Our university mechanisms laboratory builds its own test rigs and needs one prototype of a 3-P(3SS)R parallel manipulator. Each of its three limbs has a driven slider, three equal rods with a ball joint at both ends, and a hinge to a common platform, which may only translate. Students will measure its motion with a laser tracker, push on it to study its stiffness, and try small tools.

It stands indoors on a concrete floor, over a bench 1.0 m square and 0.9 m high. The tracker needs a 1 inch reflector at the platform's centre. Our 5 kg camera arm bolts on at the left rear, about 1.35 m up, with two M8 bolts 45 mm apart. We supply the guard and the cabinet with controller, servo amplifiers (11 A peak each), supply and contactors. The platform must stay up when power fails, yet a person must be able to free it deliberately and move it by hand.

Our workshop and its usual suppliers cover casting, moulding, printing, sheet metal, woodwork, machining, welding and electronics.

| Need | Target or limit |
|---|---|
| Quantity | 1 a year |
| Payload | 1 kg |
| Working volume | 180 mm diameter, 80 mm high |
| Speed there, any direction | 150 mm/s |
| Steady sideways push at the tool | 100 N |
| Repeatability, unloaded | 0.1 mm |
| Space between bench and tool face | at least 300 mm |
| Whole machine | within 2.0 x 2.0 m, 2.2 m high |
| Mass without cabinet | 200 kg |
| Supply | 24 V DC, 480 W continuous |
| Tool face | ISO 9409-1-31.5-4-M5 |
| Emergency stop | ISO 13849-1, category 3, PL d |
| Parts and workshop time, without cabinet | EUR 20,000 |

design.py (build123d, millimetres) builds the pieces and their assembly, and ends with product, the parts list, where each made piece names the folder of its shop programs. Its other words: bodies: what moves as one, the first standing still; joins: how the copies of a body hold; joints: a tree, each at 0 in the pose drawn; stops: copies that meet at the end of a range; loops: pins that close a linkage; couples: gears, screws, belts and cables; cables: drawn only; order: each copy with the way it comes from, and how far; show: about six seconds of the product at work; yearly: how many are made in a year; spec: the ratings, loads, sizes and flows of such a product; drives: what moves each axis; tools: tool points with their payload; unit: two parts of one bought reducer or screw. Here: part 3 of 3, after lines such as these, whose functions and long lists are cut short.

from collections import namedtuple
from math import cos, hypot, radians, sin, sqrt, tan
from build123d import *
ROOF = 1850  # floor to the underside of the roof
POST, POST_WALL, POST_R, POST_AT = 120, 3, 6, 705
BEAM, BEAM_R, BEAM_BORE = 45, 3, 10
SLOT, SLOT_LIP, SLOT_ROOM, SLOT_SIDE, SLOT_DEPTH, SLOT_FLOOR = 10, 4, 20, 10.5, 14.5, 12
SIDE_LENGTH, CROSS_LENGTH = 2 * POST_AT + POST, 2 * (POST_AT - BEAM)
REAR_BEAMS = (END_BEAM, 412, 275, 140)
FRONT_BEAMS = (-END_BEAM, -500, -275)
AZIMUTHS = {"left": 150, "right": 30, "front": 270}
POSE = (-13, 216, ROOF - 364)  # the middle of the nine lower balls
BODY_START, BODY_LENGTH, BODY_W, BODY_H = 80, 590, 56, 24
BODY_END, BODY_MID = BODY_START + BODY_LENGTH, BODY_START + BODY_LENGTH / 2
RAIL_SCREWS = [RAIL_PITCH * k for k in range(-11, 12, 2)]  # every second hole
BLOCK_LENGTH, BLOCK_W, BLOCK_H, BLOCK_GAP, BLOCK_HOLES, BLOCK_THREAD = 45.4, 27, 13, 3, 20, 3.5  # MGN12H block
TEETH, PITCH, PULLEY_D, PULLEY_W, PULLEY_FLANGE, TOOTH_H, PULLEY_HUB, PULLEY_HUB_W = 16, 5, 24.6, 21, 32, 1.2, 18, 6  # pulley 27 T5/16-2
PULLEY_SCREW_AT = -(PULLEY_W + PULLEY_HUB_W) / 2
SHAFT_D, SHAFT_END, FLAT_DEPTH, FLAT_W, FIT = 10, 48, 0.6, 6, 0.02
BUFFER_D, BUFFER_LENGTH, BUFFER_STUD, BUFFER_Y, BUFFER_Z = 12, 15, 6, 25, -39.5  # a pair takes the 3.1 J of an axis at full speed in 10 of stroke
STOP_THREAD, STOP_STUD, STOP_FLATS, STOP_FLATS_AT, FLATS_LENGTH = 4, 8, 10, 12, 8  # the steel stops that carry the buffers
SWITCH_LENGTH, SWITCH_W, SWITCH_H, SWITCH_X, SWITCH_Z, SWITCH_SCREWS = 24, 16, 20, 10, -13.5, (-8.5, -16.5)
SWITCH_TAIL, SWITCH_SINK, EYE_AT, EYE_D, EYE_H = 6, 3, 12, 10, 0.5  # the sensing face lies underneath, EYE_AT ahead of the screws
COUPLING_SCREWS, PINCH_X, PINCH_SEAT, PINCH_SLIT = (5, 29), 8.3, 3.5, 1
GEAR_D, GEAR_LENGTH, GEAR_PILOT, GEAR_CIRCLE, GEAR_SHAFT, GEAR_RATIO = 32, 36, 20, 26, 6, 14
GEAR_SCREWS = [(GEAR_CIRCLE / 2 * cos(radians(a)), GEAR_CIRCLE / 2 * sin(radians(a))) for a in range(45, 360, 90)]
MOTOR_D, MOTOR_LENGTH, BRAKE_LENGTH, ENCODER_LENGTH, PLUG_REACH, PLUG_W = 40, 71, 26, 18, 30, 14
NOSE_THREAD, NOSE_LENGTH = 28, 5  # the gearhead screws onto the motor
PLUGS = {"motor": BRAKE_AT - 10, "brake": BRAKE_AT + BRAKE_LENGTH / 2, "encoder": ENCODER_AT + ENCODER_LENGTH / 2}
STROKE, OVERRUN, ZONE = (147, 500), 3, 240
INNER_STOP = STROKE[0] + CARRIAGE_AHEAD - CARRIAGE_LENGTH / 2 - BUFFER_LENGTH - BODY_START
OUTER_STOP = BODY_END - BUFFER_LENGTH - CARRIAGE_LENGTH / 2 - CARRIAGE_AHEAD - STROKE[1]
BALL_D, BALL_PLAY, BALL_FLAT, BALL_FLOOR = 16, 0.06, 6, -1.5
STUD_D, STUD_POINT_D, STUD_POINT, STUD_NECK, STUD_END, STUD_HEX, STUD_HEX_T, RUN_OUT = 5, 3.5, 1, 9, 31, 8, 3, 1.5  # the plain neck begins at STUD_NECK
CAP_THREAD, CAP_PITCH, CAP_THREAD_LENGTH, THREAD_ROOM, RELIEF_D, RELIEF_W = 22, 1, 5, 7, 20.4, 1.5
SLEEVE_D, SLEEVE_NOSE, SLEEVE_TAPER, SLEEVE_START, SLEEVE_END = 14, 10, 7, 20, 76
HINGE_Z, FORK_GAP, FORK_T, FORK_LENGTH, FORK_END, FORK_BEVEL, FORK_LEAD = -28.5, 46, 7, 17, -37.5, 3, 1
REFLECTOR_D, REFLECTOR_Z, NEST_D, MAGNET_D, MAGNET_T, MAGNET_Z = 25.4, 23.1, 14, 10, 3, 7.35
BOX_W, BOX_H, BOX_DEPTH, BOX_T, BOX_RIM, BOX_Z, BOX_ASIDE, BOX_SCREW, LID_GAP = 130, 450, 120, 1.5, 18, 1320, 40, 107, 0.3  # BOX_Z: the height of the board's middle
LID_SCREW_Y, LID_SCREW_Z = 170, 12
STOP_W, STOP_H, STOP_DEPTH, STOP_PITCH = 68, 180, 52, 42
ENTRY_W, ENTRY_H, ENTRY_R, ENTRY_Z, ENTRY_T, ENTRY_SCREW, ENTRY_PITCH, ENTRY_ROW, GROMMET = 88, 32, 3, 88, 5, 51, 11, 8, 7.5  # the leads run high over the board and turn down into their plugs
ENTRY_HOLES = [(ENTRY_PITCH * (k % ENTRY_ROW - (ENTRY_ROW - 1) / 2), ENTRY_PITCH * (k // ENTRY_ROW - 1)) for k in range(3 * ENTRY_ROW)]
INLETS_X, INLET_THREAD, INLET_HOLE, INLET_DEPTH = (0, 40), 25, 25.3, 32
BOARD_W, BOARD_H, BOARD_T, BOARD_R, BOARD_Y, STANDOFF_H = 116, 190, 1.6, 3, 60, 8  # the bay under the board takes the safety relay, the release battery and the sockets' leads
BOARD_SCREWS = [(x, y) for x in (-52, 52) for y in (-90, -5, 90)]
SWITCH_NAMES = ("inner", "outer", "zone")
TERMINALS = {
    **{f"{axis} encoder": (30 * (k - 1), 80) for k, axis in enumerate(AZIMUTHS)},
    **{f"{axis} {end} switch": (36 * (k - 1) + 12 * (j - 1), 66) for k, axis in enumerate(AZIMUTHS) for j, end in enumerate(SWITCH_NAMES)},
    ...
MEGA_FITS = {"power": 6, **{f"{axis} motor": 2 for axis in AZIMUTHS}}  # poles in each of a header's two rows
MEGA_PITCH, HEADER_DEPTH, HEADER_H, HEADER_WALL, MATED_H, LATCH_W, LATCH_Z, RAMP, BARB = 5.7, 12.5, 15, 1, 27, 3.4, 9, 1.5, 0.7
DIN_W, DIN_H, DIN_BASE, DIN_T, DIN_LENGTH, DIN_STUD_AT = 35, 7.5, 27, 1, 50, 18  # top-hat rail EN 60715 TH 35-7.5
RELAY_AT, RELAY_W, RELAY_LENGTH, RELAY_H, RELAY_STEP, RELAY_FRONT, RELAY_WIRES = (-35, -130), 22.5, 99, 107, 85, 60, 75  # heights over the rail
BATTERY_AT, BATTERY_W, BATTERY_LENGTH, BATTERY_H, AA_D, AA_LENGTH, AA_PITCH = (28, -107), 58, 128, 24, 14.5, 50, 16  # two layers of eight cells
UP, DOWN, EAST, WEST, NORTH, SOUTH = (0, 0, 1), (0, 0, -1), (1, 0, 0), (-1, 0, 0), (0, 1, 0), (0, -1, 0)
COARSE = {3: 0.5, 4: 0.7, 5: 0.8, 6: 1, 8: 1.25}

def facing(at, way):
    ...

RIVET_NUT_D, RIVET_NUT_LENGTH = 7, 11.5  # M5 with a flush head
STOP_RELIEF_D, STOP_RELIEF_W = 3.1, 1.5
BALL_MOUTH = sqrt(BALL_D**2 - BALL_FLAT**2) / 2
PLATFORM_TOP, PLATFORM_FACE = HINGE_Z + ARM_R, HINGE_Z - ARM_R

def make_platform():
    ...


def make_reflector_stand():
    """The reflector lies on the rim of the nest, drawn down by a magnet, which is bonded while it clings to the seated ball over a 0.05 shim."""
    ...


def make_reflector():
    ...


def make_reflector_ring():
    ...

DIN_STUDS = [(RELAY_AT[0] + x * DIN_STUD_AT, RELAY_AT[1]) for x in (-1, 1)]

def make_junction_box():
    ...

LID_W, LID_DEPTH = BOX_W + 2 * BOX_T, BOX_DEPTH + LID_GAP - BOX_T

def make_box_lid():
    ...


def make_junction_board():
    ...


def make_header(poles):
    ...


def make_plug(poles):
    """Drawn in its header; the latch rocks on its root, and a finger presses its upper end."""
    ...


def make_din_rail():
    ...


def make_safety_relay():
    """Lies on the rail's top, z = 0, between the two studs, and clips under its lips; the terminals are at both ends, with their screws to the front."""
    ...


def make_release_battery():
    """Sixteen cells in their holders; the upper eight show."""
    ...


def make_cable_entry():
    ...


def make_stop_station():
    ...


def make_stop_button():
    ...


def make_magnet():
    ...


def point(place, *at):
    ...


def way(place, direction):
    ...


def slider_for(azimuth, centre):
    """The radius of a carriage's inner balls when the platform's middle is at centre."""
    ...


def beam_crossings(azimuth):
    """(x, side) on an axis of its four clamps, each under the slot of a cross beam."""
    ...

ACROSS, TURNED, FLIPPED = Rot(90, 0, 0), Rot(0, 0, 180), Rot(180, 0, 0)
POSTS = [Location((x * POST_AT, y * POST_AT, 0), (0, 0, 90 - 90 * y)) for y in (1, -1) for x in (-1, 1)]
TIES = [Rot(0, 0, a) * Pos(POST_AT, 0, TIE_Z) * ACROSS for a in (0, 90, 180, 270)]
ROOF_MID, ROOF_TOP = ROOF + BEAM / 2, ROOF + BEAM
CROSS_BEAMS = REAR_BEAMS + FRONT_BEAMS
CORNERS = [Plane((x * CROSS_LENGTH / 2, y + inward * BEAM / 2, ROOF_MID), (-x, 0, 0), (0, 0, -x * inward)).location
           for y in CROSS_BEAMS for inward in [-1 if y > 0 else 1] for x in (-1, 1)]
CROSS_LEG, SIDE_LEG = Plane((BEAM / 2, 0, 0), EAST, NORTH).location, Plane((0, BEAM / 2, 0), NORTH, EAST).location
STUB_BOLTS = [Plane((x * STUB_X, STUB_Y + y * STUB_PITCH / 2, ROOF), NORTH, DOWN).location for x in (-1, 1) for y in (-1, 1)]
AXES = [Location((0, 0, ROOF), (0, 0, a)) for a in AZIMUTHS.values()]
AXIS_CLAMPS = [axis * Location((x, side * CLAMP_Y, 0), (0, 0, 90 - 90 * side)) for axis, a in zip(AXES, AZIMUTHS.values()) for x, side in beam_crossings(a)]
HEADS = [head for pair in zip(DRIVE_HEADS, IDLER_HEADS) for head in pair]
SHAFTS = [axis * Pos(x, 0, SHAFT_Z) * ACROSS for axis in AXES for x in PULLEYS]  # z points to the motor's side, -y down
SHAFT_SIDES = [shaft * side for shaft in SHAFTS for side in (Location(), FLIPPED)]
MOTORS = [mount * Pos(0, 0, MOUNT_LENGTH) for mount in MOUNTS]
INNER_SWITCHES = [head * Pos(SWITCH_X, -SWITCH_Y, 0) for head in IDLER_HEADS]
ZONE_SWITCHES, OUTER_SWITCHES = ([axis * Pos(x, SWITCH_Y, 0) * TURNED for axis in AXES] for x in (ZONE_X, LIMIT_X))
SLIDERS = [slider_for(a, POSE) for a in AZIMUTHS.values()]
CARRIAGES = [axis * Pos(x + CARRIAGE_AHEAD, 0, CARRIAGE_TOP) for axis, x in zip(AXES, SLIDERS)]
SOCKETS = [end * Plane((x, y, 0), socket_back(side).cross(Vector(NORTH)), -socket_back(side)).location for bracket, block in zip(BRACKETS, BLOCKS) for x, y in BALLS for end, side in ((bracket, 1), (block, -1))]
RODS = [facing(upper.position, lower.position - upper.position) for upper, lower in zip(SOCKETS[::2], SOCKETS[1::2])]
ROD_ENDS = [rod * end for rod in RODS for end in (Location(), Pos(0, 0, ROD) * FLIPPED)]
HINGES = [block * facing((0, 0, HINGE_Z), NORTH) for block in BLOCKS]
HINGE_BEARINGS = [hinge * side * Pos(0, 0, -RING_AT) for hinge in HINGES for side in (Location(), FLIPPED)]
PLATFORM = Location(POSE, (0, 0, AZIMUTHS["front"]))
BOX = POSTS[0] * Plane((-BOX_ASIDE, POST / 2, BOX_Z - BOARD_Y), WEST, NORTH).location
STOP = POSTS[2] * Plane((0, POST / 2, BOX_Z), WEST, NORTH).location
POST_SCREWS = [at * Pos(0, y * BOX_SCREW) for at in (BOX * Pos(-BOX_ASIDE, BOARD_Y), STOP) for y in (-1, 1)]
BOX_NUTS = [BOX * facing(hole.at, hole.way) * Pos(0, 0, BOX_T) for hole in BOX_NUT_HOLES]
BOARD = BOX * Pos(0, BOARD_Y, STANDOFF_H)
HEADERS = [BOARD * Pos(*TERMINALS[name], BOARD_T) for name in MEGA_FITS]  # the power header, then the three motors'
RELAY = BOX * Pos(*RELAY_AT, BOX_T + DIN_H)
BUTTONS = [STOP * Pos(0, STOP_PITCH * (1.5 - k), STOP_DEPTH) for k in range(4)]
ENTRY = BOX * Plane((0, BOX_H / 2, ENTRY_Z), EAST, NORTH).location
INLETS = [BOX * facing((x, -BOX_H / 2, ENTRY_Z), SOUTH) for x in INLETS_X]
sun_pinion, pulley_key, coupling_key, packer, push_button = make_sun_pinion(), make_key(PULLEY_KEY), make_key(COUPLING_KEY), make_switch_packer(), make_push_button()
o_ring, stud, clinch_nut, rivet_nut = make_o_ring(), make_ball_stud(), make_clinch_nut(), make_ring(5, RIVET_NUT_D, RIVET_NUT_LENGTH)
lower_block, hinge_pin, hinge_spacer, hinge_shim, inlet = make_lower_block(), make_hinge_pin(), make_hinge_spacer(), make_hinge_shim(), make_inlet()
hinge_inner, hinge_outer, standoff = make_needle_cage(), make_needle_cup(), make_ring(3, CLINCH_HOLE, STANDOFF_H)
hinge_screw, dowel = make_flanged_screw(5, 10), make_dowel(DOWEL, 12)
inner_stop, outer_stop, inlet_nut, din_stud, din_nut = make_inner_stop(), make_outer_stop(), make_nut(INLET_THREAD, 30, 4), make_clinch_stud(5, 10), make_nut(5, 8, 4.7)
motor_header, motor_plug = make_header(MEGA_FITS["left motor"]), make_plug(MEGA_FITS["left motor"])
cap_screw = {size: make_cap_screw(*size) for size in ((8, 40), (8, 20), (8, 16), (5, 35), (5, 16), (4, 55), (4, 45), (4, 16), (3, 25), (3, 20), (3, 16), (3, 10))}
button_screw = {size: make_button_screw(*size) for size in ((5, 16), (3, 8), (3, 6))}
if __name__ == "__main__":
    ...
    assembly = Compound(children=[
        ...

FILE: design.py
        *[at * hinge_inner for at in HINGE_BEARINGS],  # Hinge bearing inner
        *[at * hinge_outer for at in HINGE_BEARINGS],  # Hinge bearing outer
        *[at * FLIPPED * Pos(0, 0, FORK_GAP / 2 + FORK_T) * hinge_screw for at in HINGES],  # Hinge screw
        PLATFORM * make_platform(),  # Platform-1
        PLATFORM * Pos(0, 0, PLATFORM_TOP) * make_reflector_stand(),  # Reflector stand-1
        PLATFORM * Pos(0, 0, PLATFORM_FACE + 12) * FLIPPED * cap_screw[5, 16],  # Stand screw-1
        PLATFORM * Pos(0, 0, MAGNET_Z) * make_magnet(),  # Magnet-1
        PLATFORM * Pos(0, 0, REFLECTOR_Z) * make_reflector(),  # Reflector-1
        PLATFORM * Pos(0, 0, REFLECTOR_Z) * make_reflector_ring(),  # Reflector ring-1

        *[at * Pos(0, 0, -RIVET_NUT_LENGTH) * rivet_nut for at in POST_SCREWS],  # Rivet nut
        BOX * make_junction_box(),  # Junction box-1
        *[at * clinch_nut for at in BOX_NUTS],  # Clinch nut
        *[at * Pos(0, 0, BOX_T) * button_screw[5, 16] for at in POST_SCREWS[:2]],  # Post screw
        *[BOX * Pos(x, BOARD_Y + y) * standoff for x, y in BOARD_SCREWS],  # Standoff
        BOARD * make_junction_board(),  # Junction board-1
        *[BOARD * Pos(x, y, BOARD_T) * button_screw[3, 6] for x, y in BOARD_SCREWS],  # Board screw
        HEADERS[0] * make_header(MEGA_FITS["power"]),  # Power header-1
        HEADERS[0] * make_plug(MEGA_FITS["power"]),  # Power plug-1
        *[at * motor_header for at in HEADERS[1:]],  # Motor header
        *[at * motor_plug for at in HEADERS[1:]],  # Motor plug
        *[BOX * Pos(x, y) * din_stud for x, y in DIN_STUDS],  # DIN rail stud
        BOX * Pos(*RELAY_AT, BOX_T) * make_din_rail(),  # DIN rail-1
        *[BOX * Pos(x, y, BOX_T + DIN_T) * din_nut for x, y in DIN_STUDS],  # DIN rail nut
        RELAY * make_safety_relay(),  # Safety relay-1
        BOX * Pos(*BATTERY_AT, BOX_T) * make_release_battery(),  # Release battery-1
        ENTRY * make_cable_entry(),  # Cable entry-1
        *[ENTRY * Pos(x * ENTRY_SCREW, 0, ENTRY_T) * button_screw[3, 8] for x in (-1, 1)],  # Entry screw
        INLETS[0] * inlet,  # Power socket-1
        INLETS[1] * inlet,  # Signal socket-1
        *[at * FLIPPED * Pos(0, 0, BOX_T) * inlet_nut for at in INLETS],  # Socket nut
        BOX * Pos(0, 0, BOX_DEPTH + LID_GAP + BOX_T) * FLIPPED * make_box_lid(),  # Box lid-1
        *[BOX * facing((x * LID_W / 2, y * LID_SCREW_Y, LID_SCREW_Z), (x, 0, 0)) * button_screw[3, 6] for x in (-1, 1) for y in (-1, 1)],  # Lid screw
        STOP * make_stop_station(),  # Stop station-1
        BUTTONS[0] * make_stop_button(),  # Stop button-1
        BUTTONS[1] * push_button,  # Reset button-1
        *[at * push_button for at in BUTTONS[2:]],  # Release button
        *[at * Pos(0, 0, 4) * button_screw[5, 16] for at in POST_SCREWS[2:]],  # Post screw
    ])

# ---------------------------------------------------------------- the product

STEEL, PROFILE, ALUMINIUM, STAINLESS, ACETAL = "mild steel S235", "aluminium 6063-T6", "aluminium 6061-T6", "stainless steel 303", "acetal (POM)"
TURNING_STEEL, GREY, BRIGHT, BLACK = "free-cutting steel 11SMnPb30", "#70726e paint", "anodised aluminium", "#1e1e20 anodised"
GEARBOX, SERVO = "planetary gearbox 32 mm, 14:1, keyed shaft", "DC servo motor 24 V 150 W 6 A, with spring brake 0.4 N m and encoder of 500 lines"
GUIDE, REFLECTOR = "linear guide MGN12H, rail 575 long", "laser-tracker reflector, 1 inch steel ball"
IDLER_ENCODER = "incremental kit encoder 34 x 12 for an 8 shaft, 10,000 steps a turn, 5 V, RS-422, wheel on a plain hub for bonding"
STOP_UNIT = "control station 24 V: emergency stop with 2 positively opening NC contacts and twist release, reset button with 1 NO, two brake release buttons with linked 1 NO + 1 NC"
SAFETY_RELAY = "safety relay 24 V 2.5 W, category 4 / PL e: two channels with cross-fault detection, monitored reset, feedback loop, force-guided 3 NO + 1 NC of 6 A"
HINGE_BEARING, SENSOR = "drawn cup needle roller bearing HK1012 10 x 14 x 12, static rating 6.8 kN", "inductive proximity switch 24 V, PNP, normally closed, senses at 4 mm"


def thread(d, start, end, male=False, pitch=None):
    return {"male": male, "d": d, "pitch": pitch or COARSE[d], "from": list(start), "to": list(end)}


def made(name, material, finish, **more):
    return {name: {"folder": name.lower().replace(" ", "_"), "material": material, "finish": finish, **more}}


def bought(name, what, material=None, finish=None, grams=None, **more):
    return {name: {"bought": what, **{k: v for k, v in dict(material=material, finish=finish, grams=grams).items() if v}, **more}}


STOP_THREADS = [thread(STOP_THREAD, (0, 0, -STOP_STUD), (0, 0, -STOP_RELIEF_W), True)]
PIECES = {
    **made("Post", STEEL, GREY), **made("Foot", STEEL, GREY), **made("Post cap", STEEL, GREY), **made("Base tie", STEEL, GREY), **made("Post plate", STEEL, GREY),
    **made("Side beam", PROFILE, BRIGHT), **made("Cross beam", PROFILE, BRIGHT), **made("Roof stub", PROFILE, BRIGHT), **made("Axis body", ALUMINIUM, BRIGHT),
    **made("Axis clamp", ALUMINIUM, BRIGHT), **made("Drive head", ALUMINIUM, BLACK), **made("Idler head", ALUMINIUM, BLACK), **made("Head cover", "aluminium 5052-H32", BLACK),
    **made("Bearing cap", ALUMINIUM, BLACK), **made("Drive shaft", STAINLESS, "stainless steel"), **made("Idler shaft", STAINLESS, "stainless steel"),
    **made("Motor mount", ALUMINIUM, BRIGHT), **made("Carriage", ALUMINIUM, BRIGHT), **made("Belt clamp", ALUMINIUM, BRIGHT), **made("Belt tensioner", ALUMINIUM, BRIGHT),
    **made("Switch flag", "steel DC01", "zinc steel"), **made("Upper bracket", ALUMINIUM, BLACK), **made("Lower block", "aluminium 7075-T6", BLACK), **made("Platform", ALUMINIUM, BLACK),
    **made("Socket", ALUMINIUM, BLACK, threads=[thread(CAP_THREAD, (0, 0, 0), (0, 0, -CAP_THREAD_LENGTH), pitch=CAP_PITCH)]),
    **made("Socket cap", ACETAL, "black plastic", threads=[thread(CAP_THREAD, (0, 0, -CAP_THREAD_LENGTH), (0, 0, -RELIEF_W), True, CAP_PITCH)]),
    **made("Socket cup", ACETAL, "black plastic"), **made("Rod sleeve", ALUMINIUM, BLACK),
    **made("Ball stud", TURNING_STEEL, "blackened steel", threads=[thread(STUD_D, (0, 0, STUD_POINT), (0, 0, STUD_NECK), True), thread(STUD_D, (0, 0, STUD_END), (0, 0, SLEEVE_START + RUN_OUT), True)]),
    **made("Inner stop", TURNING_STEEL, "blackened steel", threads=STOP_THREADS), **made("Outer stop", TURNING_STEEL, "blackened steel", threads=STOP_THREADS),
    **made("Hinge pin", "bearing steel 100Cr6", "steel"), **made("Hinge spacer", STAINLESS, "stainless steel"), **made("Hinge shim", "phosphor bronze", "bronze"),
    **made("Star plate", ALUMINIUM, BRIGHT), **made("Switch packer", ALUMINIUM, BRIGHT),
    **made("Reflector stand", ALUMINIUM, "white paint"), **made("Junction box", "steel DC01", GREY), **made("Box lid", "steel DC01", GREY), **made("Junction board", "FR4", "green plastic"),

    **bought("Corner bracket", "die-cast corner bracket 42 x 42 with slot tabs, for 45 series profile", "aluminium A380", "aluminium"),
    **bought("Slot nut", "sliding slot nut M8 for 10 mm slot", STEEL, "zinc steel", threads=[thread(8, (0, 0, -0.7), (0, 0, -SLOT_LIP - 6))]),
    **bought("Guide rail", GUIDE, "bearing steel 100Cr6", "steel", 375),
    **bought("Guide block", GUIDE, "bearing steel 100Cr6", "steel", 54,
             threads=[thread(3, (x, y, -BLOCK_H), (x, y, BLOCK_THREAD - BLOCK_H)) for x in (-BLOCK_HOLES / 2, BLOCK_HOLES / 2) for y in (-BLOCK_HOLES / 2, BLOCK_HOLES / 2)]),
    **bought("Pulley", "timing pulley 27 T5/16-2, bore 10 with keyway", ALUMINIUM, "aluminium", threads=[thread(3, (0, -PULLEY_HUB / 2, PULLEY_SCREW_AT), (0, -SHAFT_D / 2, PULLEY_SCREW_AT))]),
    **bought("Pulley key", "parallel key DIN 6885 A 3 x 3 x 16", "steel C45", "steel"), **bought("Coupling key", "parallel key DIN 6885 A 2 x 2 x 8", "steel C45", "steel"),
    **bought("Belt", "toothed belt T5 x 16, polyurethane with steel cords, open length of 269 teeth", "TPU", "black rubber", 50),
    **bought("Coupling", "backlash-free jaw coupling size 12, 25 x 34, clamping hubs with keyways, bores 8 and 6, 9 N m", "aluminium 7075-T6", "aluminium",
             threads=[thread(3, (PINCH_X, PINCH_SLIT / 2, z), (PINCH_X, 9, z)) for z in COUPLING_SCREWS]),
    **bought("Gearhead", GEARBOX, "steel C45", "blackened steel", 115,
             threads=[thread(3, (x, y, 0), (x, y, 6)) for x, y in GEAR_SCREWS] + [thread(NOSE_THREAD, (0, 0, GEAR_LENGTH), (0, 0, GEAR_LENGTH - NOSE_LENGTH - 1), pitch=0.75)]),
    **bought("Gearhead shaft", GEARBOX, "steel C45", "steel", 42), **bought("Sun pinion", GEARBOX, "steel C45", "steel", 3),
    **bought("Motor", SERVO, STEEL, "black paint", 340, threads=[thread(NOSE_THREAD, (0, 0, GEAR_LENGTH), (0, 0, GEAR_LENGTH - NOSE_LENGTH), True, 0.75)]),
    **bought("Rotor", SERVO, "steel C45", "copper", 140), **bought("Brake", SERVO, STEEL, "black paint", 90), **bought("Encoder", SERVO, "PBT-GF30", "black plastic", 20),
    **bought("Idler encoder", IDLER_ENCODER, "PBT-GF30", "black plastic", 20), **bought("Code wheel", IDLER_ENCODER, ALUMINIUM, "aluminium", 3),
    **bought("Buffer", "cellular polyurethane buffer 12 x 15 with M3 stud, 1.6 J in 10 of stroke", "TPU", "black rubber", threads=[thread(3, (0, 0, 0), (0, 0, -BUFFER_STUD), True)]),
    **bought("Limit switch", SENSOR, "PBT-GF30", "black plastic", 15), **bought("Home switch", SENSOR, "PBT-GF30", "#c8283a plastic", 15), **bought("Zone switch", SENSOR, "PBT-GF30", "black plastic", 15),
    **bought("Ball", "threaded steel ball 16, blind M5, hardened, polished and blackened", "stainless steel 420", "blackened steel", threads=[thread(STUD_D, (0, 0, BALL_MOUTH), (0, 0, BALL_FLOOR))]),
    **bought("Rod tube", "carbon fibre tube 10 x 6, 367 long", "carbon fibre", "black plastic", 28),
    **bought("Hinge screw", "flanged button screw ISO 7380-2 M5x10", "bolt steel 23MnB4", "blackened steel", threads=[thread(5, (0, 0, 0), (0, 0, -10), True)]),
    **bought("Hinge bearing inner", HINGE_BEARING, "bearing steel 100Cr6", "steel"), **bought("Hinge bearing outer", HINGE_BEARING, "bearing steel 100Cr6", "steel"),
    **bought("Reflector", REFLECTOR, "stainless steel 420", "#9c2038 paint", 45), **bought("Reflector ring", REFLECTOR, ALUMINIUM, "#8f9a96 paint", 4),
    **bought("Rivet nut", "blind rivet nut M5, knurled, flush head, for a 7 hole", STEEL, "zinc steel", threads=[thread(5, (0, 0, 0), (0, 0, RIVET_NUT_LENGTH))]),
    **bought("Cable entry", "split cable entry frame with strain relief, 24 grommets for 3 to 7.5 mm", "PA6", "black plastic"),
    **bought("Power socket", "push-pull panel socket size 4B, M25 x 1, 7 poles, 24 V 20 A each", "brass C360", "nickel", 55, threads=[thread(INLET_THREAD, (0, 0, 0), (0, 0, -14), True, 1)]),
    **bought("Signal socket", "push-pull panel socket size 4B, M25 x 1, 40 poles, 24 V 2 A each", "brass C360", "nickel", 55, threads=[thread(INLET_THREAD, (0, 0, 0), (0, 0, -14), True, 1)]),
    **bought("Socket nut", "panel nut M25 x 1", "brass C360", "nickel", threads=[thread(INLET_THREAD, (0, 0, 0), (0, 0, 4), pitch=1)]),
    **bought("Power header", "Mega-Fit header, 12 poles, upright, 23 A each", "PA6-GF30 V0", "black plastic", 9), **bought("Power plug", "Mega-Fit plug, 12 poles, with latch", "PA6 V0", "black plastic", 12),

    **bought("Motor header", "Mega-Fit header, 4 poles, upright, 23 A each", "PA6-GF30 V0", "black plastic", 3), **bought("Motor plug", "Mega-Fit plug, 4 poles, with latch", "PA6 V0", "black plastic", 4),
    **bought("Safety relay", SAFETY_RELAY, "PA6 V0", "yellow plastic", 190),
    **bought("Release battery", "16 lithium AA cells of 1.5 V, 3 Ah, in series in two 8-cell holders", "PA6", "black plastic", 285), **bought("DIN rail", "top-hat rail TH 35-7.5, 50 long", "galvanised steel DX51D", "zinc steel"),
    **bought("Stop station", STOP_UNIT, "PC", "yellow plastic", 280), **bought("Stop button", STOP_UNIT, "PC", "red plastic", 25),
    **bought("Reset button", STOP_UNIT, "PC", "blue plastic", 15), **bought("Release button", STOP_UNIT, "PC", "black plastic", 15),
    **{name: {"bought": size} for name, size in {
        "Corner screw": "ISO4762 M8x16", "Roof bolt": "ISO4762 M8x40", "Clamp screw": "ISO4762 M8x20", "Rail screw": "ISO4762 M3x10",
        "Head dowel": "ISO2338 4x12", "Head screw": "ISO4762 M5x35", "Cover screw": "ISO7380 M3x8", "Pulley screw": "ISO4026 M3x4", "Shaft bearing inner": "BEARING 698",
        "Shaft bearing outer": "BEARING 698", "Bearing cap screw": "ISO10642 M3x10", "Coupling screw": "ISO4762 M3x10", "Mount screw": "ISO4762 M4x55",
        "Gearhead screw": "ISO4762 M3x10", "Switch screw": "ISO4762 M3x20", "Block screw": "ISO4762 M3x10", "Belt screw": "ISO4762 M3x16", "Tension screw": "ISO4762 M4x45",
        "Tensioner screw": "ISO4762 M3x25", "Lock screw": "ISO4762 M4x16", "Packer screw": "ISO4762 M3x25", "Encoder screw": "ISO4762 M3x20", "Star dowel": "ISO2338 4x12", "Star screw": "ISO4762 M5x16",
        "Flag screw": "ISO7380 M3x8", "Bracket dowel": "ISO2338 4x12", "Bracket screw": "ISO4762 M5x16", "Socket screw": "ISO10642 M4x14",
        "Cup ring": "ORING 12x1.5", "Clinch nut": "CLINCH M3",
        "Stand screw": "ISO4762 M5x16", "Magnet": "MAGNET 10x3", "Post screw": "ISO7380 M5x16",
        "DIN rail stud": "STUD M5x10", "DIN rail nut": "ISO4032 M5", "Standoff": "STANDOFF M3x8", "Board screw": "ISO7380 M3x6", "Entry screw": "ISO7380 M3x8", "Lid screw": "ISO7380 M3x6"}.items()},
}


def one(piece, k=0):
    return f"{piece}-{k + 1}"


def some(piece, k, count, skip=0):
    """The k-th set of count copies."""
    return [one(piece, skip + k * count + n) for n in range(count)]


def each(k, *pieces):
    return [one(piece, k) for piece in pieces]


def numbers(vector):
    return [round(v, 5) for v in vector]


def put(copies, place, direction, travel):
    return {"put": [copies] if isinstance(copies, str) else copies, "from": numbers(way(place, direction)), "travel": travel}


def first(*copies):
    return {"put": list(copies)}


def group(name, steps, place, direction, travel):
    return [{"group": name, "steps": steps}, put(f"@{name}", place, direction, travel)]


WORLD, LIMBS = Location(), list(enumerate(AZIMUTHS))
ROD_NAMES = [f"{axis} rod {n + 1}" for axis in AZIMUTHS for n in range(3)]
SOCKET_PARTS = ("Socket", "Socket screw", "Cup ring", "Socket cup", "Socket cap")


def limb_bodies(k, axis):
    ends = lambda end: [copy for n in range(3) for copy in each(6 * k + 2 * n + end, *SOCKET_PARTS)]
    return {
        f"{axis} carriage": [*each(k, "Carriage", "Belt tensioner", "Tension screw", "Switch flag", "Upper bracket"), *some("Guide block", k, 2), *some("Block screw", k, 8),
                             *[copy for piece in ("Belt clamp", "Belt screw", "Tensioner screw", "Lock screw", "Flag screw", "Bracket dowel") for copy in some(piece, k, 2)], *some("Bracket screw", k, 4), *ends(0)],
        f"{axis} drive pulley": [*each(k, "Drive shaft", "Pulley key", "Coupling", "Gearhead shaft"), *each(2 * k, "Pulley", "Pulley screw"), *some("Coupling key", k, 2), *some("Coupling screw", k, 2),
                                 *some("Shaft bearing inner", 2 * k, 2)],
        f"{axis} idler pulley": [*each(k, "Idler shaft", "Code wheel"), *each(2 * k + 1, "Pulley", "Pulley screw"), *some("Shaft bearing inner", 2 * k + 1, 2)],
        f"{axis} rotor": each(k, "Rotor", "Sun pinion"),
        **{ROD_NAMES[n]: [one("Rod tube", n), *some("Rod sleeve", n, 2), *some("Ball", n, 2), *some("Ball stud", n, 2)] for n in range(3 * k, 3 * k + 3)},
        f"{axis} block": [*each(k, "Lower block", "Hinge pin", "Hinge screw"), *some("Hinge bearing inner", k, 2), *ends(1)],
    }


def joint(name, kind, on, moves, place, direction=UP, **more):
    return {"name": name, "type": kind, "on": on, "moves": moves, "at": numbers(place.position), "axis": numbers(way(place, direction)), **more}


def limb_joints(k, axis):
    return [
        joint(f"{axis} slider", "slide", "frame", f"{axis} carriage", CARRIAGES[k] * Pos(0, 0, BLOCK_H / 2), EAST, range=[round(end - SLIDERS[k], 2) for end in STROKE]),
        joint(f"{axis} drive pulley", "hinge", "frame", f"{axis} drive pulley", SHAFTS[2 * k]),
        joint(f"{axis} idler pulley", "hinge", "frame", f"{axis} idler pulley", SHAFTS[2 * k + 1]),
        joint(f"{axis} rotor", "hinge", "frame", f"{axis} rotor", MOTORS[k] * Pos(0, 0, GEAR_LENGTH + MOTOR_LENGTH / 2)),
        *[joint(f"{ROD_NAMES[n]} upper ball", "ball", f"{axis} carriage", ROD_NAMES[n], RODS[n]) for n in range(3 * k, 3 * k + 3)],
    ]


def sliders_at(x, y, drop):
    """The sliders' values with the platform's middle at x, y and drop under the roof."""
    return {f"{axis} slider": round(slider_for(AZIMUTHS[axis], (x, y, ROOF - drop)) - SLIDERS[k], 1) for k, axis in LIMBS}


def stand_steps():
    steps = []
    for k, at in enumerate(POSTS):
        parts = [first(one("Post", k)), put(one("Foot", k), WORLD, DOWN, 30), put(one("Post cap", k), WORLD, UP, 30)] + [put("Post plate-1", WORLD, WEST, 30)] * (k == 0)
        steps += group(f"post {k + 1}", parts, WORLD, UP, 100)
        for tie, posts in enumerate(((1, 3), (0, 1), (0, 2), (2, 3))):
            if max(posts) == k:
                steps.append(put(one("Base tie", tie), TIES[tie], EAST, 120))
    return steps


def roof_steps():
    """The roof is built on trestles at chest height, with its star and drives, and then hoisted onto the posts."""
    corner_nuts, stub_nuts = 2 * len(CORNERS), len(STUB_BOLTS)
    steps = []
    for k in range(2):
        nuts = [one("Slot nut", 4 * n + 2 * k + 1) for n in range(len(CROSS_BEAMS))]
        steps += group(f"side beam {k + 1}", [first(one("Side beam", k)), put(nuts, WORLD, NORTH, SIDE_LENGTH), put(some("Slot nut", k, 2, corner_nuts), WORLD, NORTH, 600)], WORLD, UP, 50)
    for n, y in enumerate(CROSS_BEAMS):
        nuts = [one("Slot nut", 4 * n), one("Slot nut", 4 * n + 2)] + [one("Slot nut", corner_nuts + stub_nuts + c) for c, at in enumerate(AXIS_CLAMPS) if abs(at.position.Y - y) < 1]
        steps += group(f"cross beam {n + 1}", [first(one("Cross beam", n)), put(nuts, WORLD, EAST, CROSS_LENGTH + 20)], WORLD, UP, 60)
        steps += [put(one("Corner bracket", c), CORNERS[c], Vector(1, 1).normalized(), 15) for c in (2 * n, 2 * n + 1)]
        steps += [{"put": [one("Corner screw", 2 * c + j)], "path": [numbers(way(CORNERS[c] * leg, (0, 0, 45))), [0, 0, 60]]}
                  for c in (2 * n, 2 * n + 1) for j, leg in enumerate((CROSS_LEG, SIDE_LEG))]
    steps += [put(some("Roof stub", 0, 2), WORLD, DOWN, 30), put(some("Roof bolt", 2, 4), WORLD, DOWN, 70), *star_steps(), *[step for k, axis in LIMBS for step in drive_steps(k, axis)]]
    return [*group("roof", steps, WORLD, UP, 200), put(some("Roof bolt", 0, 8), WORLD, UP, 70)]


def head_steps(n, head, shaft, key=None):
    at = HEADS[n]
    steps = [first(head), put(one("Pulley", n), at, DOWN, 45),
             *(group(f"keyed shaft {n + 1}", [first(shaft), put(key, SHAFTS[n], WEST, 10)], SHAFTS[n], UP, 70) if key else [put(shaft, SHAFTS[n], UP, 70)])]
    for side in (2 * n, 2 * n + 1):
        steps += [put(each(side, "Shaft bearing inner", "Shaft bearing outer"), SHAFT_SIDES[side], UP, 35), put(one("Bearing cap", side), SHAFT_SIDES[side], UP, 30),
                  put(some("Bearing cap screw", side, 2), SHAFT_SIDES[side], UP, 20)]
    steps += [put(one("Pulley screw", n), at, DOWN, 25), put(some(("Outer stop", "Inner stop")[n % 2], n // 2, 2), at, WEST, 15), put(some("Buffer", n, 2), at, WEST, 15)]
    if n % 2:
        steps += [put(each(n // 2, "Idler encoder", "Code wheel"), SHAFTS[n], UP, 25), put(some("Encoder screw", n // 2, 2), SHAFTS[n], UP, 30)]
    return [put(some("Head dowel", n, 2), at, EAST, 15), *group(f"head {n + 1}", steps, at, EAST, (OUTER_STOP, INNER_STOP)[n % 2] + BUFFER_LENGTH + 10), put(some("Head screw", n, 2), at, EAST, 90)]


def socket_steps(k, end):
    ends = [6 * k + 2 * n + end for n in range(3)]
    return [put([one(part, n) for n in ends], SOCKETS[ends[0]], UP, 30) for part in SOCKET_PARTS[:-1]]


def drive_steps(k, axis):
    at, drive = AXES[k], MOTORS[k]
    parts = [first(*each(k, "Gearhead", "Gearhead shaft", "Sun pinion")), put(each(k, "Motor", "Rotor", "Brake", "Encoder"), drive, UP, 20), put(one("Coupling key", 2 * k + 1), drive, WEST, 10),
             put(one("Motor mount", k), drive, DOWN, 40), put(some("Gearhead screw", k, 4), drive, DOWN, 50), put(one("Coupling", k), drive, DOWN, 45), put(one("Coupling screw", 2 * k + 1), at, DOWN, 30)]
    return [put(one("Coupling key", 2 * k), drive, WEST, 10), *group(f"{axis} drive", parts, drive, UP, 30), put(some("Mount screw", k, 4), drive, UP, 60), put(one("Coupling screw", 2 * k), at, DOWN, 30)]


def carriage_steps(k, axis):
    """Both belt clamps hang on their screws before the belt comes; it is then drawn tight and locked."""
    at = AXES[k]
    carriage = [first(one("Carriage", k)), put(some("Bracket dowel", k, 2), at, DOWN, 15), put(one("Switch flag", k), at, NORTH, 15), put(some("Flag screw", k, 2), at, NORTH, 20),
                put(some("Belt screw", k, 2), at, DOWN, 25), put(one("Belt clamp", 2 * k), at, UP, 15)]
    tensioner = [first(one("Belt tensioner", k)), put(some("Tensioner screw", k, 2), at, DOWN, 30), put(one("Belt clamp", 2 * k + 1), at, UP, 15)]
    return [*group(f"{axis} carriage", carriage, at, DOWN, 40), put(some("Block screw", k, 8), at, DOWN, 30),
            *group(f"{axis} bracket", [first(one("Upper bracket", k)), *socket_steps(k, 0)], at, DOWN, 30), put(some("Bracket screw", k, 4), at, DOWN, 50),
            *group(f"{axis} tensioner", tensioner, at, DOWN, 30), put(some("Lock screw", k, 2), at, DOWN, 25),
            {"put": [one("Belt", k)], "in_place": "threaded"}, put(one("Tension screw", k), at, WEST, 55)]


def axis_steps(k, axis):
    """An axis is built on the bench, all but its drive, and then offered to the star plate."""
    at = AXES[k]
    bench = [first(one("Axis body", k)), put(some("Star dowel", k, 2), at, UP, 15), put(some("Guide rail", k, 2), at, DOWN, 20), put(some("Rail screw", k, 2 * len(RAIL_SCREWS)), at, DOWN, 25),
             put(some("Guide block", k, 2), at, EAST, BODY_LENGTH),
             *head_steps(2 * k, *each(k, "Drive head", "Drive shaft", "Pulley key")), *head_steps(2 * k + 1, *each(k, "Idler head", "Idler shaft")),
             *carriage_steps(k, axis), put(some("Head cover", k, 2), at, DOWN, 15), put(some("Cover screw", k, 8), at, DOWN, 20),
             put(some("Switch packer", k, 2), at, NORTH, 25), put(each(k, "Limit switch", "Home switch", "Zone switch"), at, NORTH, 25),
             put(some("Switch screw", k, 2) + some("Packer screw", k, 4), at, NORTH, 30)]
    return [*group(f"{axis} axis", bench, at, DOWN, 30), put(some("Star screw", k, 2), at, UP, 25)]


def clamp_steps(k, axis):
    """For each pair of clamps the carriage is slid to the far end of its rails, out of the driver's way."""
    steps, riders = [], [copy for copy in limb_bodies(k, axis)[f"{axis} carriage"] if not copy.startswith("Socket cap")]
    for pair, (x, _) in enumerate(beam_crossings(AZIMUTHS[axis])[::2], 2 * k):
        shift = numbers(way(AXES[k], EAST) * ((STROKE[0] + OVERRUN if x > BODY_MID else STROKE[1] - OVERRUN) - SLIDERS[k]))
        steps += [*[put(one("Axis clamp", c), AXIS_CLAMPS[c], NORTH, 20) for c in (2 * pair, 2 * pair + 1)], {**put(some("Clamp screw", pair, 2), WORLD, DOWN, 40), "aside": dict.fromkeys(riders, shift)}]
    return steps


def star_steps():
    """The three axes go up as one, on a lift table, until they lie under the beams and the plate's tips against the nearest."""
    return [{"group": "star", "steps": [first("Star plate-1"), *[step for k, axis in LIMBS for step in axis_steps(k, axis)]]}, {"put": ["@star"], "path": [[0, -3, 0], [0, 0, -120]]},
            *[step for k, axis in LIMBS for step in clamp_steps(k, axis)]]


def rod_end_steps(n):
    """The ball is held in a collet while the stud is driven home. The cap is threaded over the stud and turned on the ball to meet its socket; two spanners then seat the sleeve."""
    at, stud, socket = ROD_ENDS[n], way(ROD_ENDS[n], UP), way(SOCKETS[n], UP)
    turn = {"at": numbers(at.position), "axis": numbers(socket.cross(stud).normalized()), "angle": round(socket.get_angle(stud), 2)}
    return [first(one("Ball", n)), put(one("Ball stud", n), at, UP, 15), {**put(one("Socket cap", n), at, UP, 45), "turn": turn}, put(one("Rod sleeve", n), at, UP, 25)]


def limb_steps(k, axis):
    """The finished ends go onto their tube with epoxy, and the rod cures in the length jig before it is hung."""
    steps = []
    for n in range(3 * k, 3 * k + 3):
        parts = [first(one("Rod tube", n))]
        for end in (2 * n, 2 * n + 1):
            parts += group(f"rod end {end + 1}", rod_end_steps(end), ROD_ENDS[end], DOWN, 40)
        steps += group(ROD_NAMES[n], parts, SOCKETS[2 * n], UP, 20)
    path = [numbers(way(SOCKETS[6 * k + 1], (0, 0, -9))), [0, 0, -60]]
    return steps + [{"group": f"{axis} block", "steps": [first(one("Lower block", k)), *socket_steps(k, 1)]}, {"put": [f"@{axis} block"], "path": path}]


def platform_steps():
    parts, pins = [first("Platform-1")], []
    for k, at in enumerate(HINGES):
        parts += [put(each(2 * k, "Hinge bearing inner", "Hinge bearing outer"), at, DOWN, 18), put(one("Hinge spacer", k), at, UP, 36),
                  put(each(2 * k + 1, "Hinge bearing inner", "Hinge bearing outer"), at, UP, 18), put(one("Hinge shim", 2 * k), at, DOWN, 10), put(one("Hinge shim", 2 * k + 1), at, UP, 10)]
        pins += [put(one("Hinge pin", k), at, UP, 65), put(one("Hinge screw", k), at, DOWN, 20)]
    parts += [put("Reflector stand-1", WORLD, UP, 15), put("Stand screw-1", WORLD, DOWN, 35), put("Magnet-1", WORLD, UP, 15)]
    return [*group("platform", parts, WORLD, DOWN, 70), *pins, put(["Reflector-1", "Reflector ring-1"], WORLD, UP, 60)]


def box_steps():
    board = [first("Junction board-1"), put(["Power header-1", *some("Motor header", 0, 3)], BOX, UP, 15)]
    parts = [first("Junction box-1"), *[put(one("Clinch nut", n), at, UP, 10) for n, at in enumerate(BOX_NUTS)],
             put(some("Standoff", 0, 6) + some("DIN rail stud", 0, 2), BOX, DOWN, 15), put("Cable entry-1", ENTRY, UP, 15), put(some("Entry screw", 0, 2), ENTRY, UP, 20),
             put(["Power socket-1", "Signal socket-1"], INLETS[0], UP, 40), put(some("Socket nut", 0, 2), INLETS[0], DOWN, 36),
             put("DIN rail-1", BOX, UP, 130), put(some("DIN rail nut", 0, 2), BOX, UP, 130), *group("junction board", board, BOX, UP, 130), put(some("Board screw", 0, 6), BOX, UP, 130)]
    return [put(some("Rivet nut", 0, 2), BOX, UP, 20), put(some("Rivet nut", 1, 2), STOP, UP, 20), *group("junction box", parts, BOX, UP, 30), put(some("Post screw", 0, 2), BOX, UP, 140),
            put(["Safety relay-1", "Release battery-1"], BOX, UP, 130), put(["Power plug-1", *some("Motor plug", 0, 3)], BOX, UP, 130), put("Box lid-1", BOX, UP, 130),
            put(some("Lid screw", 0, 2), BOX, WEST, 20), put(some("Lid screw", 1, 2), BOX, EAST, 20),
            put([*each(0, "Stop station", "Stop button", "Reset button"), *some("Release button", 0, 2)], STOP, UP, 30), put(some("Post screw", 1, 2), STOP, UP, 70)]


# The cabinet (controller, three servo amplifiers set to 11 A peak, 24 V 40 A supply, two contactors in series) is left out; its cables plug into the two sockets under the junction box and into the three idler encoders.
# Rails:    motors    24 V, 6 A each, 11 A peak, from the amplifiers through the power socket (20 A a pole), Mega-Fit plugs (16 A a pole) and the board's heavy tracks
#           controls  24 V, 1.5 A, from the cabinet's supply ahead of the contactors, through a 4 A fuse there, the signal socket and fuse F1 (2 A)
#           encoders  5 V, 0.2 A, from the controller through the signal socket
#           release   24 V, 0.75 A, from the release battery through fuse F2 (2 A) on the board; it feeds nothing else
# Motor:    its amplifier, by a screened cable 2 x 1.5 from the axis's motor terminal
# Brake:    24 V, 0.25 A, from F1 through the cabinet's brake contact and the safety relay's 33-34; a diode and a Zener across the coil close it in 10 ms; cable 2 x 0.34
# Encoder:  its amplifier's RS-422 input, by a screened cable 8 x 0.14
# Idler:    its encoder closes the position loop, by a screened cable 8 x 0.14 straight to an input of its own in the cabinet, which also feeds it
# Screens:  each has a pole in its plug; the board's earth plane joins them to the box by its six standoffs, and so to the sockets' shells and the power socket's seventh pole
# Switches: leads 3 x 0.14, each straight to its own amplifier. Home and limit switch go to the inward and outward limit inputs, which brake within 2 ms.
#           The zone switch goes to the current-limit input: with the flag under it, or its lead broken, the amplifier keeps to 6 A and 400 mm/s.
# Stop:     the door switch of the user's guard (terminal J4, by a spare grommet) and the stop button lie in series in each of the safety relay's channels, S11-S12 and S21-S22,
#           which it checks against each other; cable 8 x 0.34. Its contacts 13-14 and 23-24 each hold one contactor (0.15 A), whose auxiliaries enable the amplifiers.
#           This is a category 3 / PL d stop to ISO 13849-1: no single fault keeps the drives powered, and a stuck contact or crossed channels bar the next reset.
# Reset:    S12, reset button, the release buttons' NC contacts, the contactors' mirror contacts, S34. The relay closes only when the button is pressed and let go.
# Release:  while the relay is down, its 41-42 and both release buttons in series feed the brakes alone from the release battery, so that the sliders can be pushed by hand; one stuck button frees nothing
LEADS = {"motor": (7, 0), "encoder": (5, 1), "brake": (4, 1), "switch": (3.5, 2)}  # diameter, and row in the entry plate
ZONE_HOLES = (2 * ENTRY_ROW - 2, 2 * ENTRY_ROW - 1, 3 * ENTRY_ROW - 2)
LANE_BEAM = {"right": REAR_BEAMS[2], "front": FRONT_BEAMS[0]}  # the cross beam that an axis's motor cables lie on
PLUG_RUN = {"left": 45, "right": 70, "front": 40}
RISERS = {"inner": (42, 44), "outer": (545, 44), "zone": (115, 44)}  # where a switch's lead goes up between the beams
LOOSE_LEADS = {  # the front axis's switch leads hang along the left side
    "inner": [(-60, -275, ROOF_TOP + 2), (-590, -275, ROOF_TOP + 2), (-622, -236, ROOF_TOP + 3), (-635, -195, 1865), (-635, -100, 1805), (-635, 15, 1786), (-635, 210, 1775), (-635, 320, 1783), (-635, 480, 1797),
              (-638, 620, 1822), (-638, 780, 1835), (-695, 790, 1815)],
    "outer": [(-20, -515, ROOF_TOP + 2), (-620, -515, ROOF_TOP + 2), (-743, -400, ROOF_TOP + 2), (-743, 20, ROOF_TOP + 2), (-772, 90, ROOF_TOP + 3), (-785, 170, 1865), (-785, 325, 1818), (-785, 515, 1797),
              (-785, 710, 1803), (-785, 790, 1760)],
}


def cable(d, corners, finish="black rubber"):
    """A cable on the frame, straight between the corners and bent round each."""
    corners = [Vector(p) for p in corners]
    through = []
    for n, (a, b) in enumerate(zip(corners, corners[1:])):
        heading, ease = (b - a).normalized(), min(4 * d, (0.48 if 0 < n < len(corners) - 2 else 0.9) * (b - a).length)
        through += [["frame", numbers(p), numbers(heading)] for p in (a + heading * ease * (n > 0), b - heading * ease * (n < len(corners) - 2))]
    return {"d": d, "finish": finish, "through": through}


def down_to(terminal, z):
    """From that height in the box straight down to a terminal on the board."""
    return [point(BOARD, *TERMINALS[terminal], z - STANDOFF_H), point(BOARD, *TERMINALS[terminal], BOARD_T + MATED_H * (terminal in MEGA_FITS))]


def into_box(terminal, hole):
    """From above the entry plate, through one of its holes, to a terminal on the board."""
    across, out = ENTRY_HOLES[hole]
    return [point(ENTRY, across, out, 120), point(ENTRY, across, out, -35), *down_to(terminal, ENTRY_Z - out)]


def roof_cable(d, start, beam_y, terminal, hole):
    """Up between the beams, along a cross beam and the left side beam, and down behind the left post."""
    top = point(ENTRY, *ENTRY_HOLES[hole], 0)
    z = ROOF_TOP + 4 + (top.Y - POST_AT - POST / 2 - ENTRY_Z + ENTRY_PITCH) * 0.7
    column = hole % ENTRY_ROW - (ENTRY_ROW - 1) / 2
    x, y = -POST_AT - 8 * column, start[-1].Y if beam_y is None else beam_y + 6 * column
    along = [] if beam_y is None else [(start[-1].X - 70, y, z)]
    lane = [(x, y, z)] + [(x, POST_AT - 110, z)] * (y < POST_AT - 200) + [(x, POST_AT - 50, z + 11), (top.X, top.Y - 50, z + 11), (top.X, top.Y, z + 11)]
    return cable(d, [*start, (start[-1].X, start[-1].Y, z), *along, *lane, *into_box(terminal, hole)[1:]])


def axis_cables(k, axis):
    cables = []
    for part, z in PLUGS.items():
        d, row = LEADS[part]
        start = [point(MOTORS[k], x, 5 - PLUG_REACH, z) for x in (PLUG_W / 2, PLUG_REACH + PLUG_RUN[axis])]
        cables.append(roof_cable(d, start, LANE_BEAM.get(axis), f"{axis} {part}", ENTRY_ROW * row + 2 * k + (part == "brake")))
    d, row = LEADS["switch"]
    holes = (ENTRY_ROW * row + 2 * k, ENTRY_ROW * row + 2 * k + 1, ZONE_HOLES[k])
    for end, switch, hole in zip(SWITCH_NAMES, (INNER_SWITCHES[k], OUTER_SWITCHES[k], ZONE_SWITCHES[k]), holes):
        start, terminal = [point(switch, SWITCH_TAIL, 0, SWITCH_Z), point(AXES[k], *RISERS[end], SWITCH_Z)], f"{axis} {end} switch"
        if axis == "front" and end in LOOSE_LEADS:
            cables.append(cable(d, [*start, (start[1].X, start[1].Y, ROOF_TOP + 2), *LOOSE_LEADS[end], *into_box(terminal, hole)], "#5a2a20 rubber"))
        else:
            cables.append(roof_cable(d, start, FRONT_BEAMS[2] if axis == "front" else REAR_BEAMS[2 if end == "outer" else 3], terminal, hole))
    return cables


def box_cables():
    gland, lane = point(STOP, 20, STOP_H / 2 + 18, STOP_DEPTH / 2), -POST_AT + BEAM - 8
    stop = [gland, (gland.X, gland.Y, ROOF_TOP + 3), (lane, -POST_AT + 30, ROOF_TOP + 3), (lane, POST_AT + POST / 2 + 35, ROOF_TOP + 3), *into_box("stop", 1)]
    cups, (power_x, signal_x) = INLET_DEPTH - BOX_H / 2, INLETS_X
    power = [point(BOX, power_x, cups, ENTRY_Z), *down_to("power", ENTRY_Z)]
    signals = [point(BOX, x, y, ENTRY_Z + 4) for x, y in ((signal_x, cups), (signal_x, cups + 40), (BOARD_W / 2 - 2, cups + 120), (BOARD_W / 2 - 2, BOARD_Y + TERMINALS["signals"][1]))]
    controls = [point(BOX, signal_x, cups, ENTRY_Z - 4), point(BOX, signal_x, cups + 40, ENTRY_Z - 4), *down_to("controls", ENTRY_Z - 30)]
    earth = [point(BOX, power_x - 7, cups + y, ENTRY_Z) for y in (0, 20)] + [point(BOX, x, y, z) for x, y, z in (
        (power_x - 7, RELAY_AT[1] + 20, 30), (power_x - 7, BOARD_Y - BOX_SCREW, 30), (-BOX_ASIDE, BOARD_Y - BOX_SCREW, 30), (-BOX_ASIDE, BOARD_Y - BOX_SCREW, BOX_T + 2.75))]
    battery = [point(BOX, TERMINALS["battery"][0], BATTERY_AT[1] + BATTERY_LENGTH / 2, BATTERY_H), *down_to("battery", BATTERY_H)]
    wires, end, beside = BOX_T + DIN_H + RELAY_WIRES, RELAY_LENGTH / 2, RELAY_W / 2 + 8
    inputs = [point(RELAY, 0, end, RELAY_WIRES), point(RELAY, 0, end + 20, RELAY_WIRES), *down_to("relay inputs", wires)]
    low, turn = RELAY_WIRES - 30, BOARD_Y + TERMINALS["relay outputs"][1] - RELAY_AT[1]
    outputs = [point(RELAY, x, y, z) for x, y, z in ((0, -end, RELAY_WIRES), (0, -end - 30, RELAY_WIRES), (beside, -end - 30, low), (beside, turn, low))] + down_to("relay outputs", wires - 30)
    return [cable(6.5, stop), cable(8, power, "red rubber"), cable(6, signals + down_to("signals", ENTRY_Z - 30), "grey rubber"), cable(4, controls, "blue rubber"), cable(2.5, earth, "green rubber"),
            cable(5, inputs, "blue rubber"), cable(4, outputs, "blue rubber"), cable(3, battery, "red rubber")]


# The cables are tied to the beams' slots every 300; ties and the small plugs on the board are left out
CABLES = [*[c for k, axis in LIMBS for c in axis_cables(k, axis)], *box_cables()]

MOTOR_NM, GEAR_PEAK_NM, GEAR_EFFICIENCY, MOTOR_RPM = 0.177, 3.4, 0.75, 6000
PER_TURN = TEETH * PITCH
PITCH_RADIUS = PER_TURN / radians(360) / 1000

product = {
    "name": "3-P(3SS)R parallel manipulator",
    "yearly": 1,
    "pieces": PIECES,
    "bodies": {
        "frame": ["Post-1"],
        **{name: copies for k, axis in LIMBS for name, copies in limb_bodies(k, axis).items()},
        "platform": [*each(0, "Platform", "Reflector stand", "Stand screw", "Magnet", "Reflector", "Reflector ring"), *some("Hinge bearing outer", 0, 6), *some("Hinge shim", 0, 6), *some("Hinge spacer", 0, 3)],
    },
    # Removable threadlocker holds the set screws and every screw that moves; the acetal caps take a grade for plastics.
    "joins": [
        # MAG welds; those round the caps are ground flush
        *[[one("Post", k), one(plate, k), "weld"] for k in range(4) for plate in ("Foot", "Post cap")], ["Post-1", "Post plate-1", "weld"],
        *[[one("Base tie", tie), one("Post", k), "weld"] for tie, posts in enumerate(((1, 3), (0, 1), (0, 2), (2, 3))) for k in posts],
        *[[one("Head dowel", n), one("Axis body", n // 4), "press"] for n in range(12)], *[[one("Bracket dowel", n), one("Carriage", n // 2), "press"] for n in range(6)],
        *[[one("Star dowel", n), one("Axis body", n // 2), "press"] for n in range(6)],
        *[each(k, "Coupling", shaft) + ["clamp"] for k in range(3) for shaft in ("Drive shaft", "Gearhead shaft")],
        *[each(k, "Code wheel", "Idler shaft") + ["glue"] for k in range(3)],  # retaining compound; warmth frees the hub
        ["Release battery-1", "Junction box-1", "glue"],  # hook-and-loop tape: the holders are pulled off to change the lower eight cells
        *[[one("Hinge shim", n), "Platform-1", "glue"] for n in range(6)],  # retaining compound
        *[[one("Shaft bearing inner", n), one(("Drive shaft", "Idler shaft")[n // 2 % 2], n // 4), "press"] for n in range(12)],
        *[[one("Hinge bearing outer", n), "Platform-1", "press"] for n in range(6)],
        *[[one(piece, n), "Junction box-1", "press"] for piece in ("Standoff", "Clinch nut") for n in range(6)],  # clinched: the sheet flows into their undercuts
        *[[one("DIN rail stud", n), "Junction box-1", "press"] for n in range(2)], ["Safety relay-1", "DIN rail-1", "snap"],
        *[join for kind, count in (("Power", 1), ("Motor", 3)) for n in range(count)
          for join in ([one(f"{kind} header", n), "Junction board-1", "solder"], [one(f"{kind} plug", n), one(f"{kind} header", n), "snap"])],
        *[[one("Rivet nut", n), one("Post", 2 * (n // 2)), "press"] for n in range(4)],  # upset behind the wall with a setting tool, and drawn without that bulge
        *[each(k, "Sun pinion", "Rotor") + ["press"] for k in range(3)],  # the gearmotor's maker presses it on
        # two-part epoxy; the reflector comes with its ring bonded on
        *[[one("Rod sleeve", n), one("Rod tube", n // 2), "glue"] for n in range(18)], ["Magnet-1", "Reflector stand-1", "glue"], ["Reflector ring-1", "Reflector-1", "glue"],
        *[each(n, "Ball stud", "Ball") + ["glue"] for n in range(18)],  # permanent threadlocker
        ["Reflector-1", "Magnet-1", "magnet"],
    ],
    "joints": [
        *[j for k, axis in LIMBS for j in limb_joints(k, axis)],
        joint("left rod 3 lower ball", "ball", "left rod 3", "left block", ROD_ENDS[5]),
        # the hinges have no stop of their own: the linkage keeps them near 0, and the range is what is left clear
        joint("left hinge", "hinge", "left block", "platform", HINGES[0], range=[-45, 45]),
        *[joint(f"{axis} hinge", "hinge", "platform", f"{axis} block", HINGES[k], range=[-45, 45]) for k, axis in LIMBS[1:]],
    ],
    "loops": [{"between": [rod, f"{rod.split()[0]} block"], "type": "ball", "at": numbers(ROD_ENDS[2 * n + 1].position), "axis": numbers(way(ROD_ENDS[2 * n + 1], UP))}
              for n, rod in enumerate(ROD_NAMES) if rod != "left rod 3"],
    "couples": [couple for k, axis in LIMBS for couple in (
        {"follows": f"{axis} drive pulley", "drive": f"{axis} slider", "ratio": 360 / PER_TURN, "between": [one("Pulley", 2 * k), one("Belt clamp", 2 * k)], "belt": one("Belt", k)},
        {"follows": f"{axis} idler pulley", "drive": f"{axis} drive pulley", "between": [one("Pulley", 2 * k + 1), one("Pulley", 2 * k)], "belt": one("Belt", k)},
        {"follows": f"{axis} rotor", "drive": f"{axis} drive pulley", "ratio": GEAR_RATIO, "between": each(k, "Sun pinion", "Gearhead shaft"), "unit": True})],
    "stops": [{"joint": f"{axis} slider", "at": round(end - SLIDERS[k], 2), "between": [one("Carriage", k), one("Buffer", 4 * k + n)]} for k, axis in LIMBS for end, n in zip(STROKE, (2, 0))],
    "drives": [{"joint": f"{axis} slider", "by": each(k, "Motor", "Rotor"), "rated": int(MOTOR_NM * GEAR_RATIO * GEAR_EFFICIENCY / PITCH_RADIUS), "peak": int(GEAR_PEAK_NM / PITCH_RADIUS),
                "speed": int(MOTOR_RPM / GEAR_RATIO / 60 * PER_TURN), "brake": True} for k, axis in LIMBS],
    "tools": [{"on": "Platform-1", "at": numbers(point(PLATFORM, 0, 0, PLATFORM_FACE)), "payload_kg": 1}],
    "cables": CABLES,
    "order": [*stand_steps(), *roof_steps(), *[step for k, axis in LIMBS for step in limb_steps(k, axis)], *platform_steps(), *box_steps()],
    "show": [{"move": sliders_at(*place), "seconds": seconds} for place, seconds in (
        ((-130, 0, 425), 1.2), ((-130, 0, 480), 0.5), ((-130, 0, 425), 0.5), ((130, 0, 425), 1), ((130, 0, 480), 0.5), ((0, -60, 360), 1), ((POSE[0], POSE[1], ROOF - POSE[2]), 1.2))],
    "spec": {
        "grams": 160000,
        "volts": 24, "watts": 480,
        "mates": [["Platform-1", "PCD 31.5"]],
    },
}
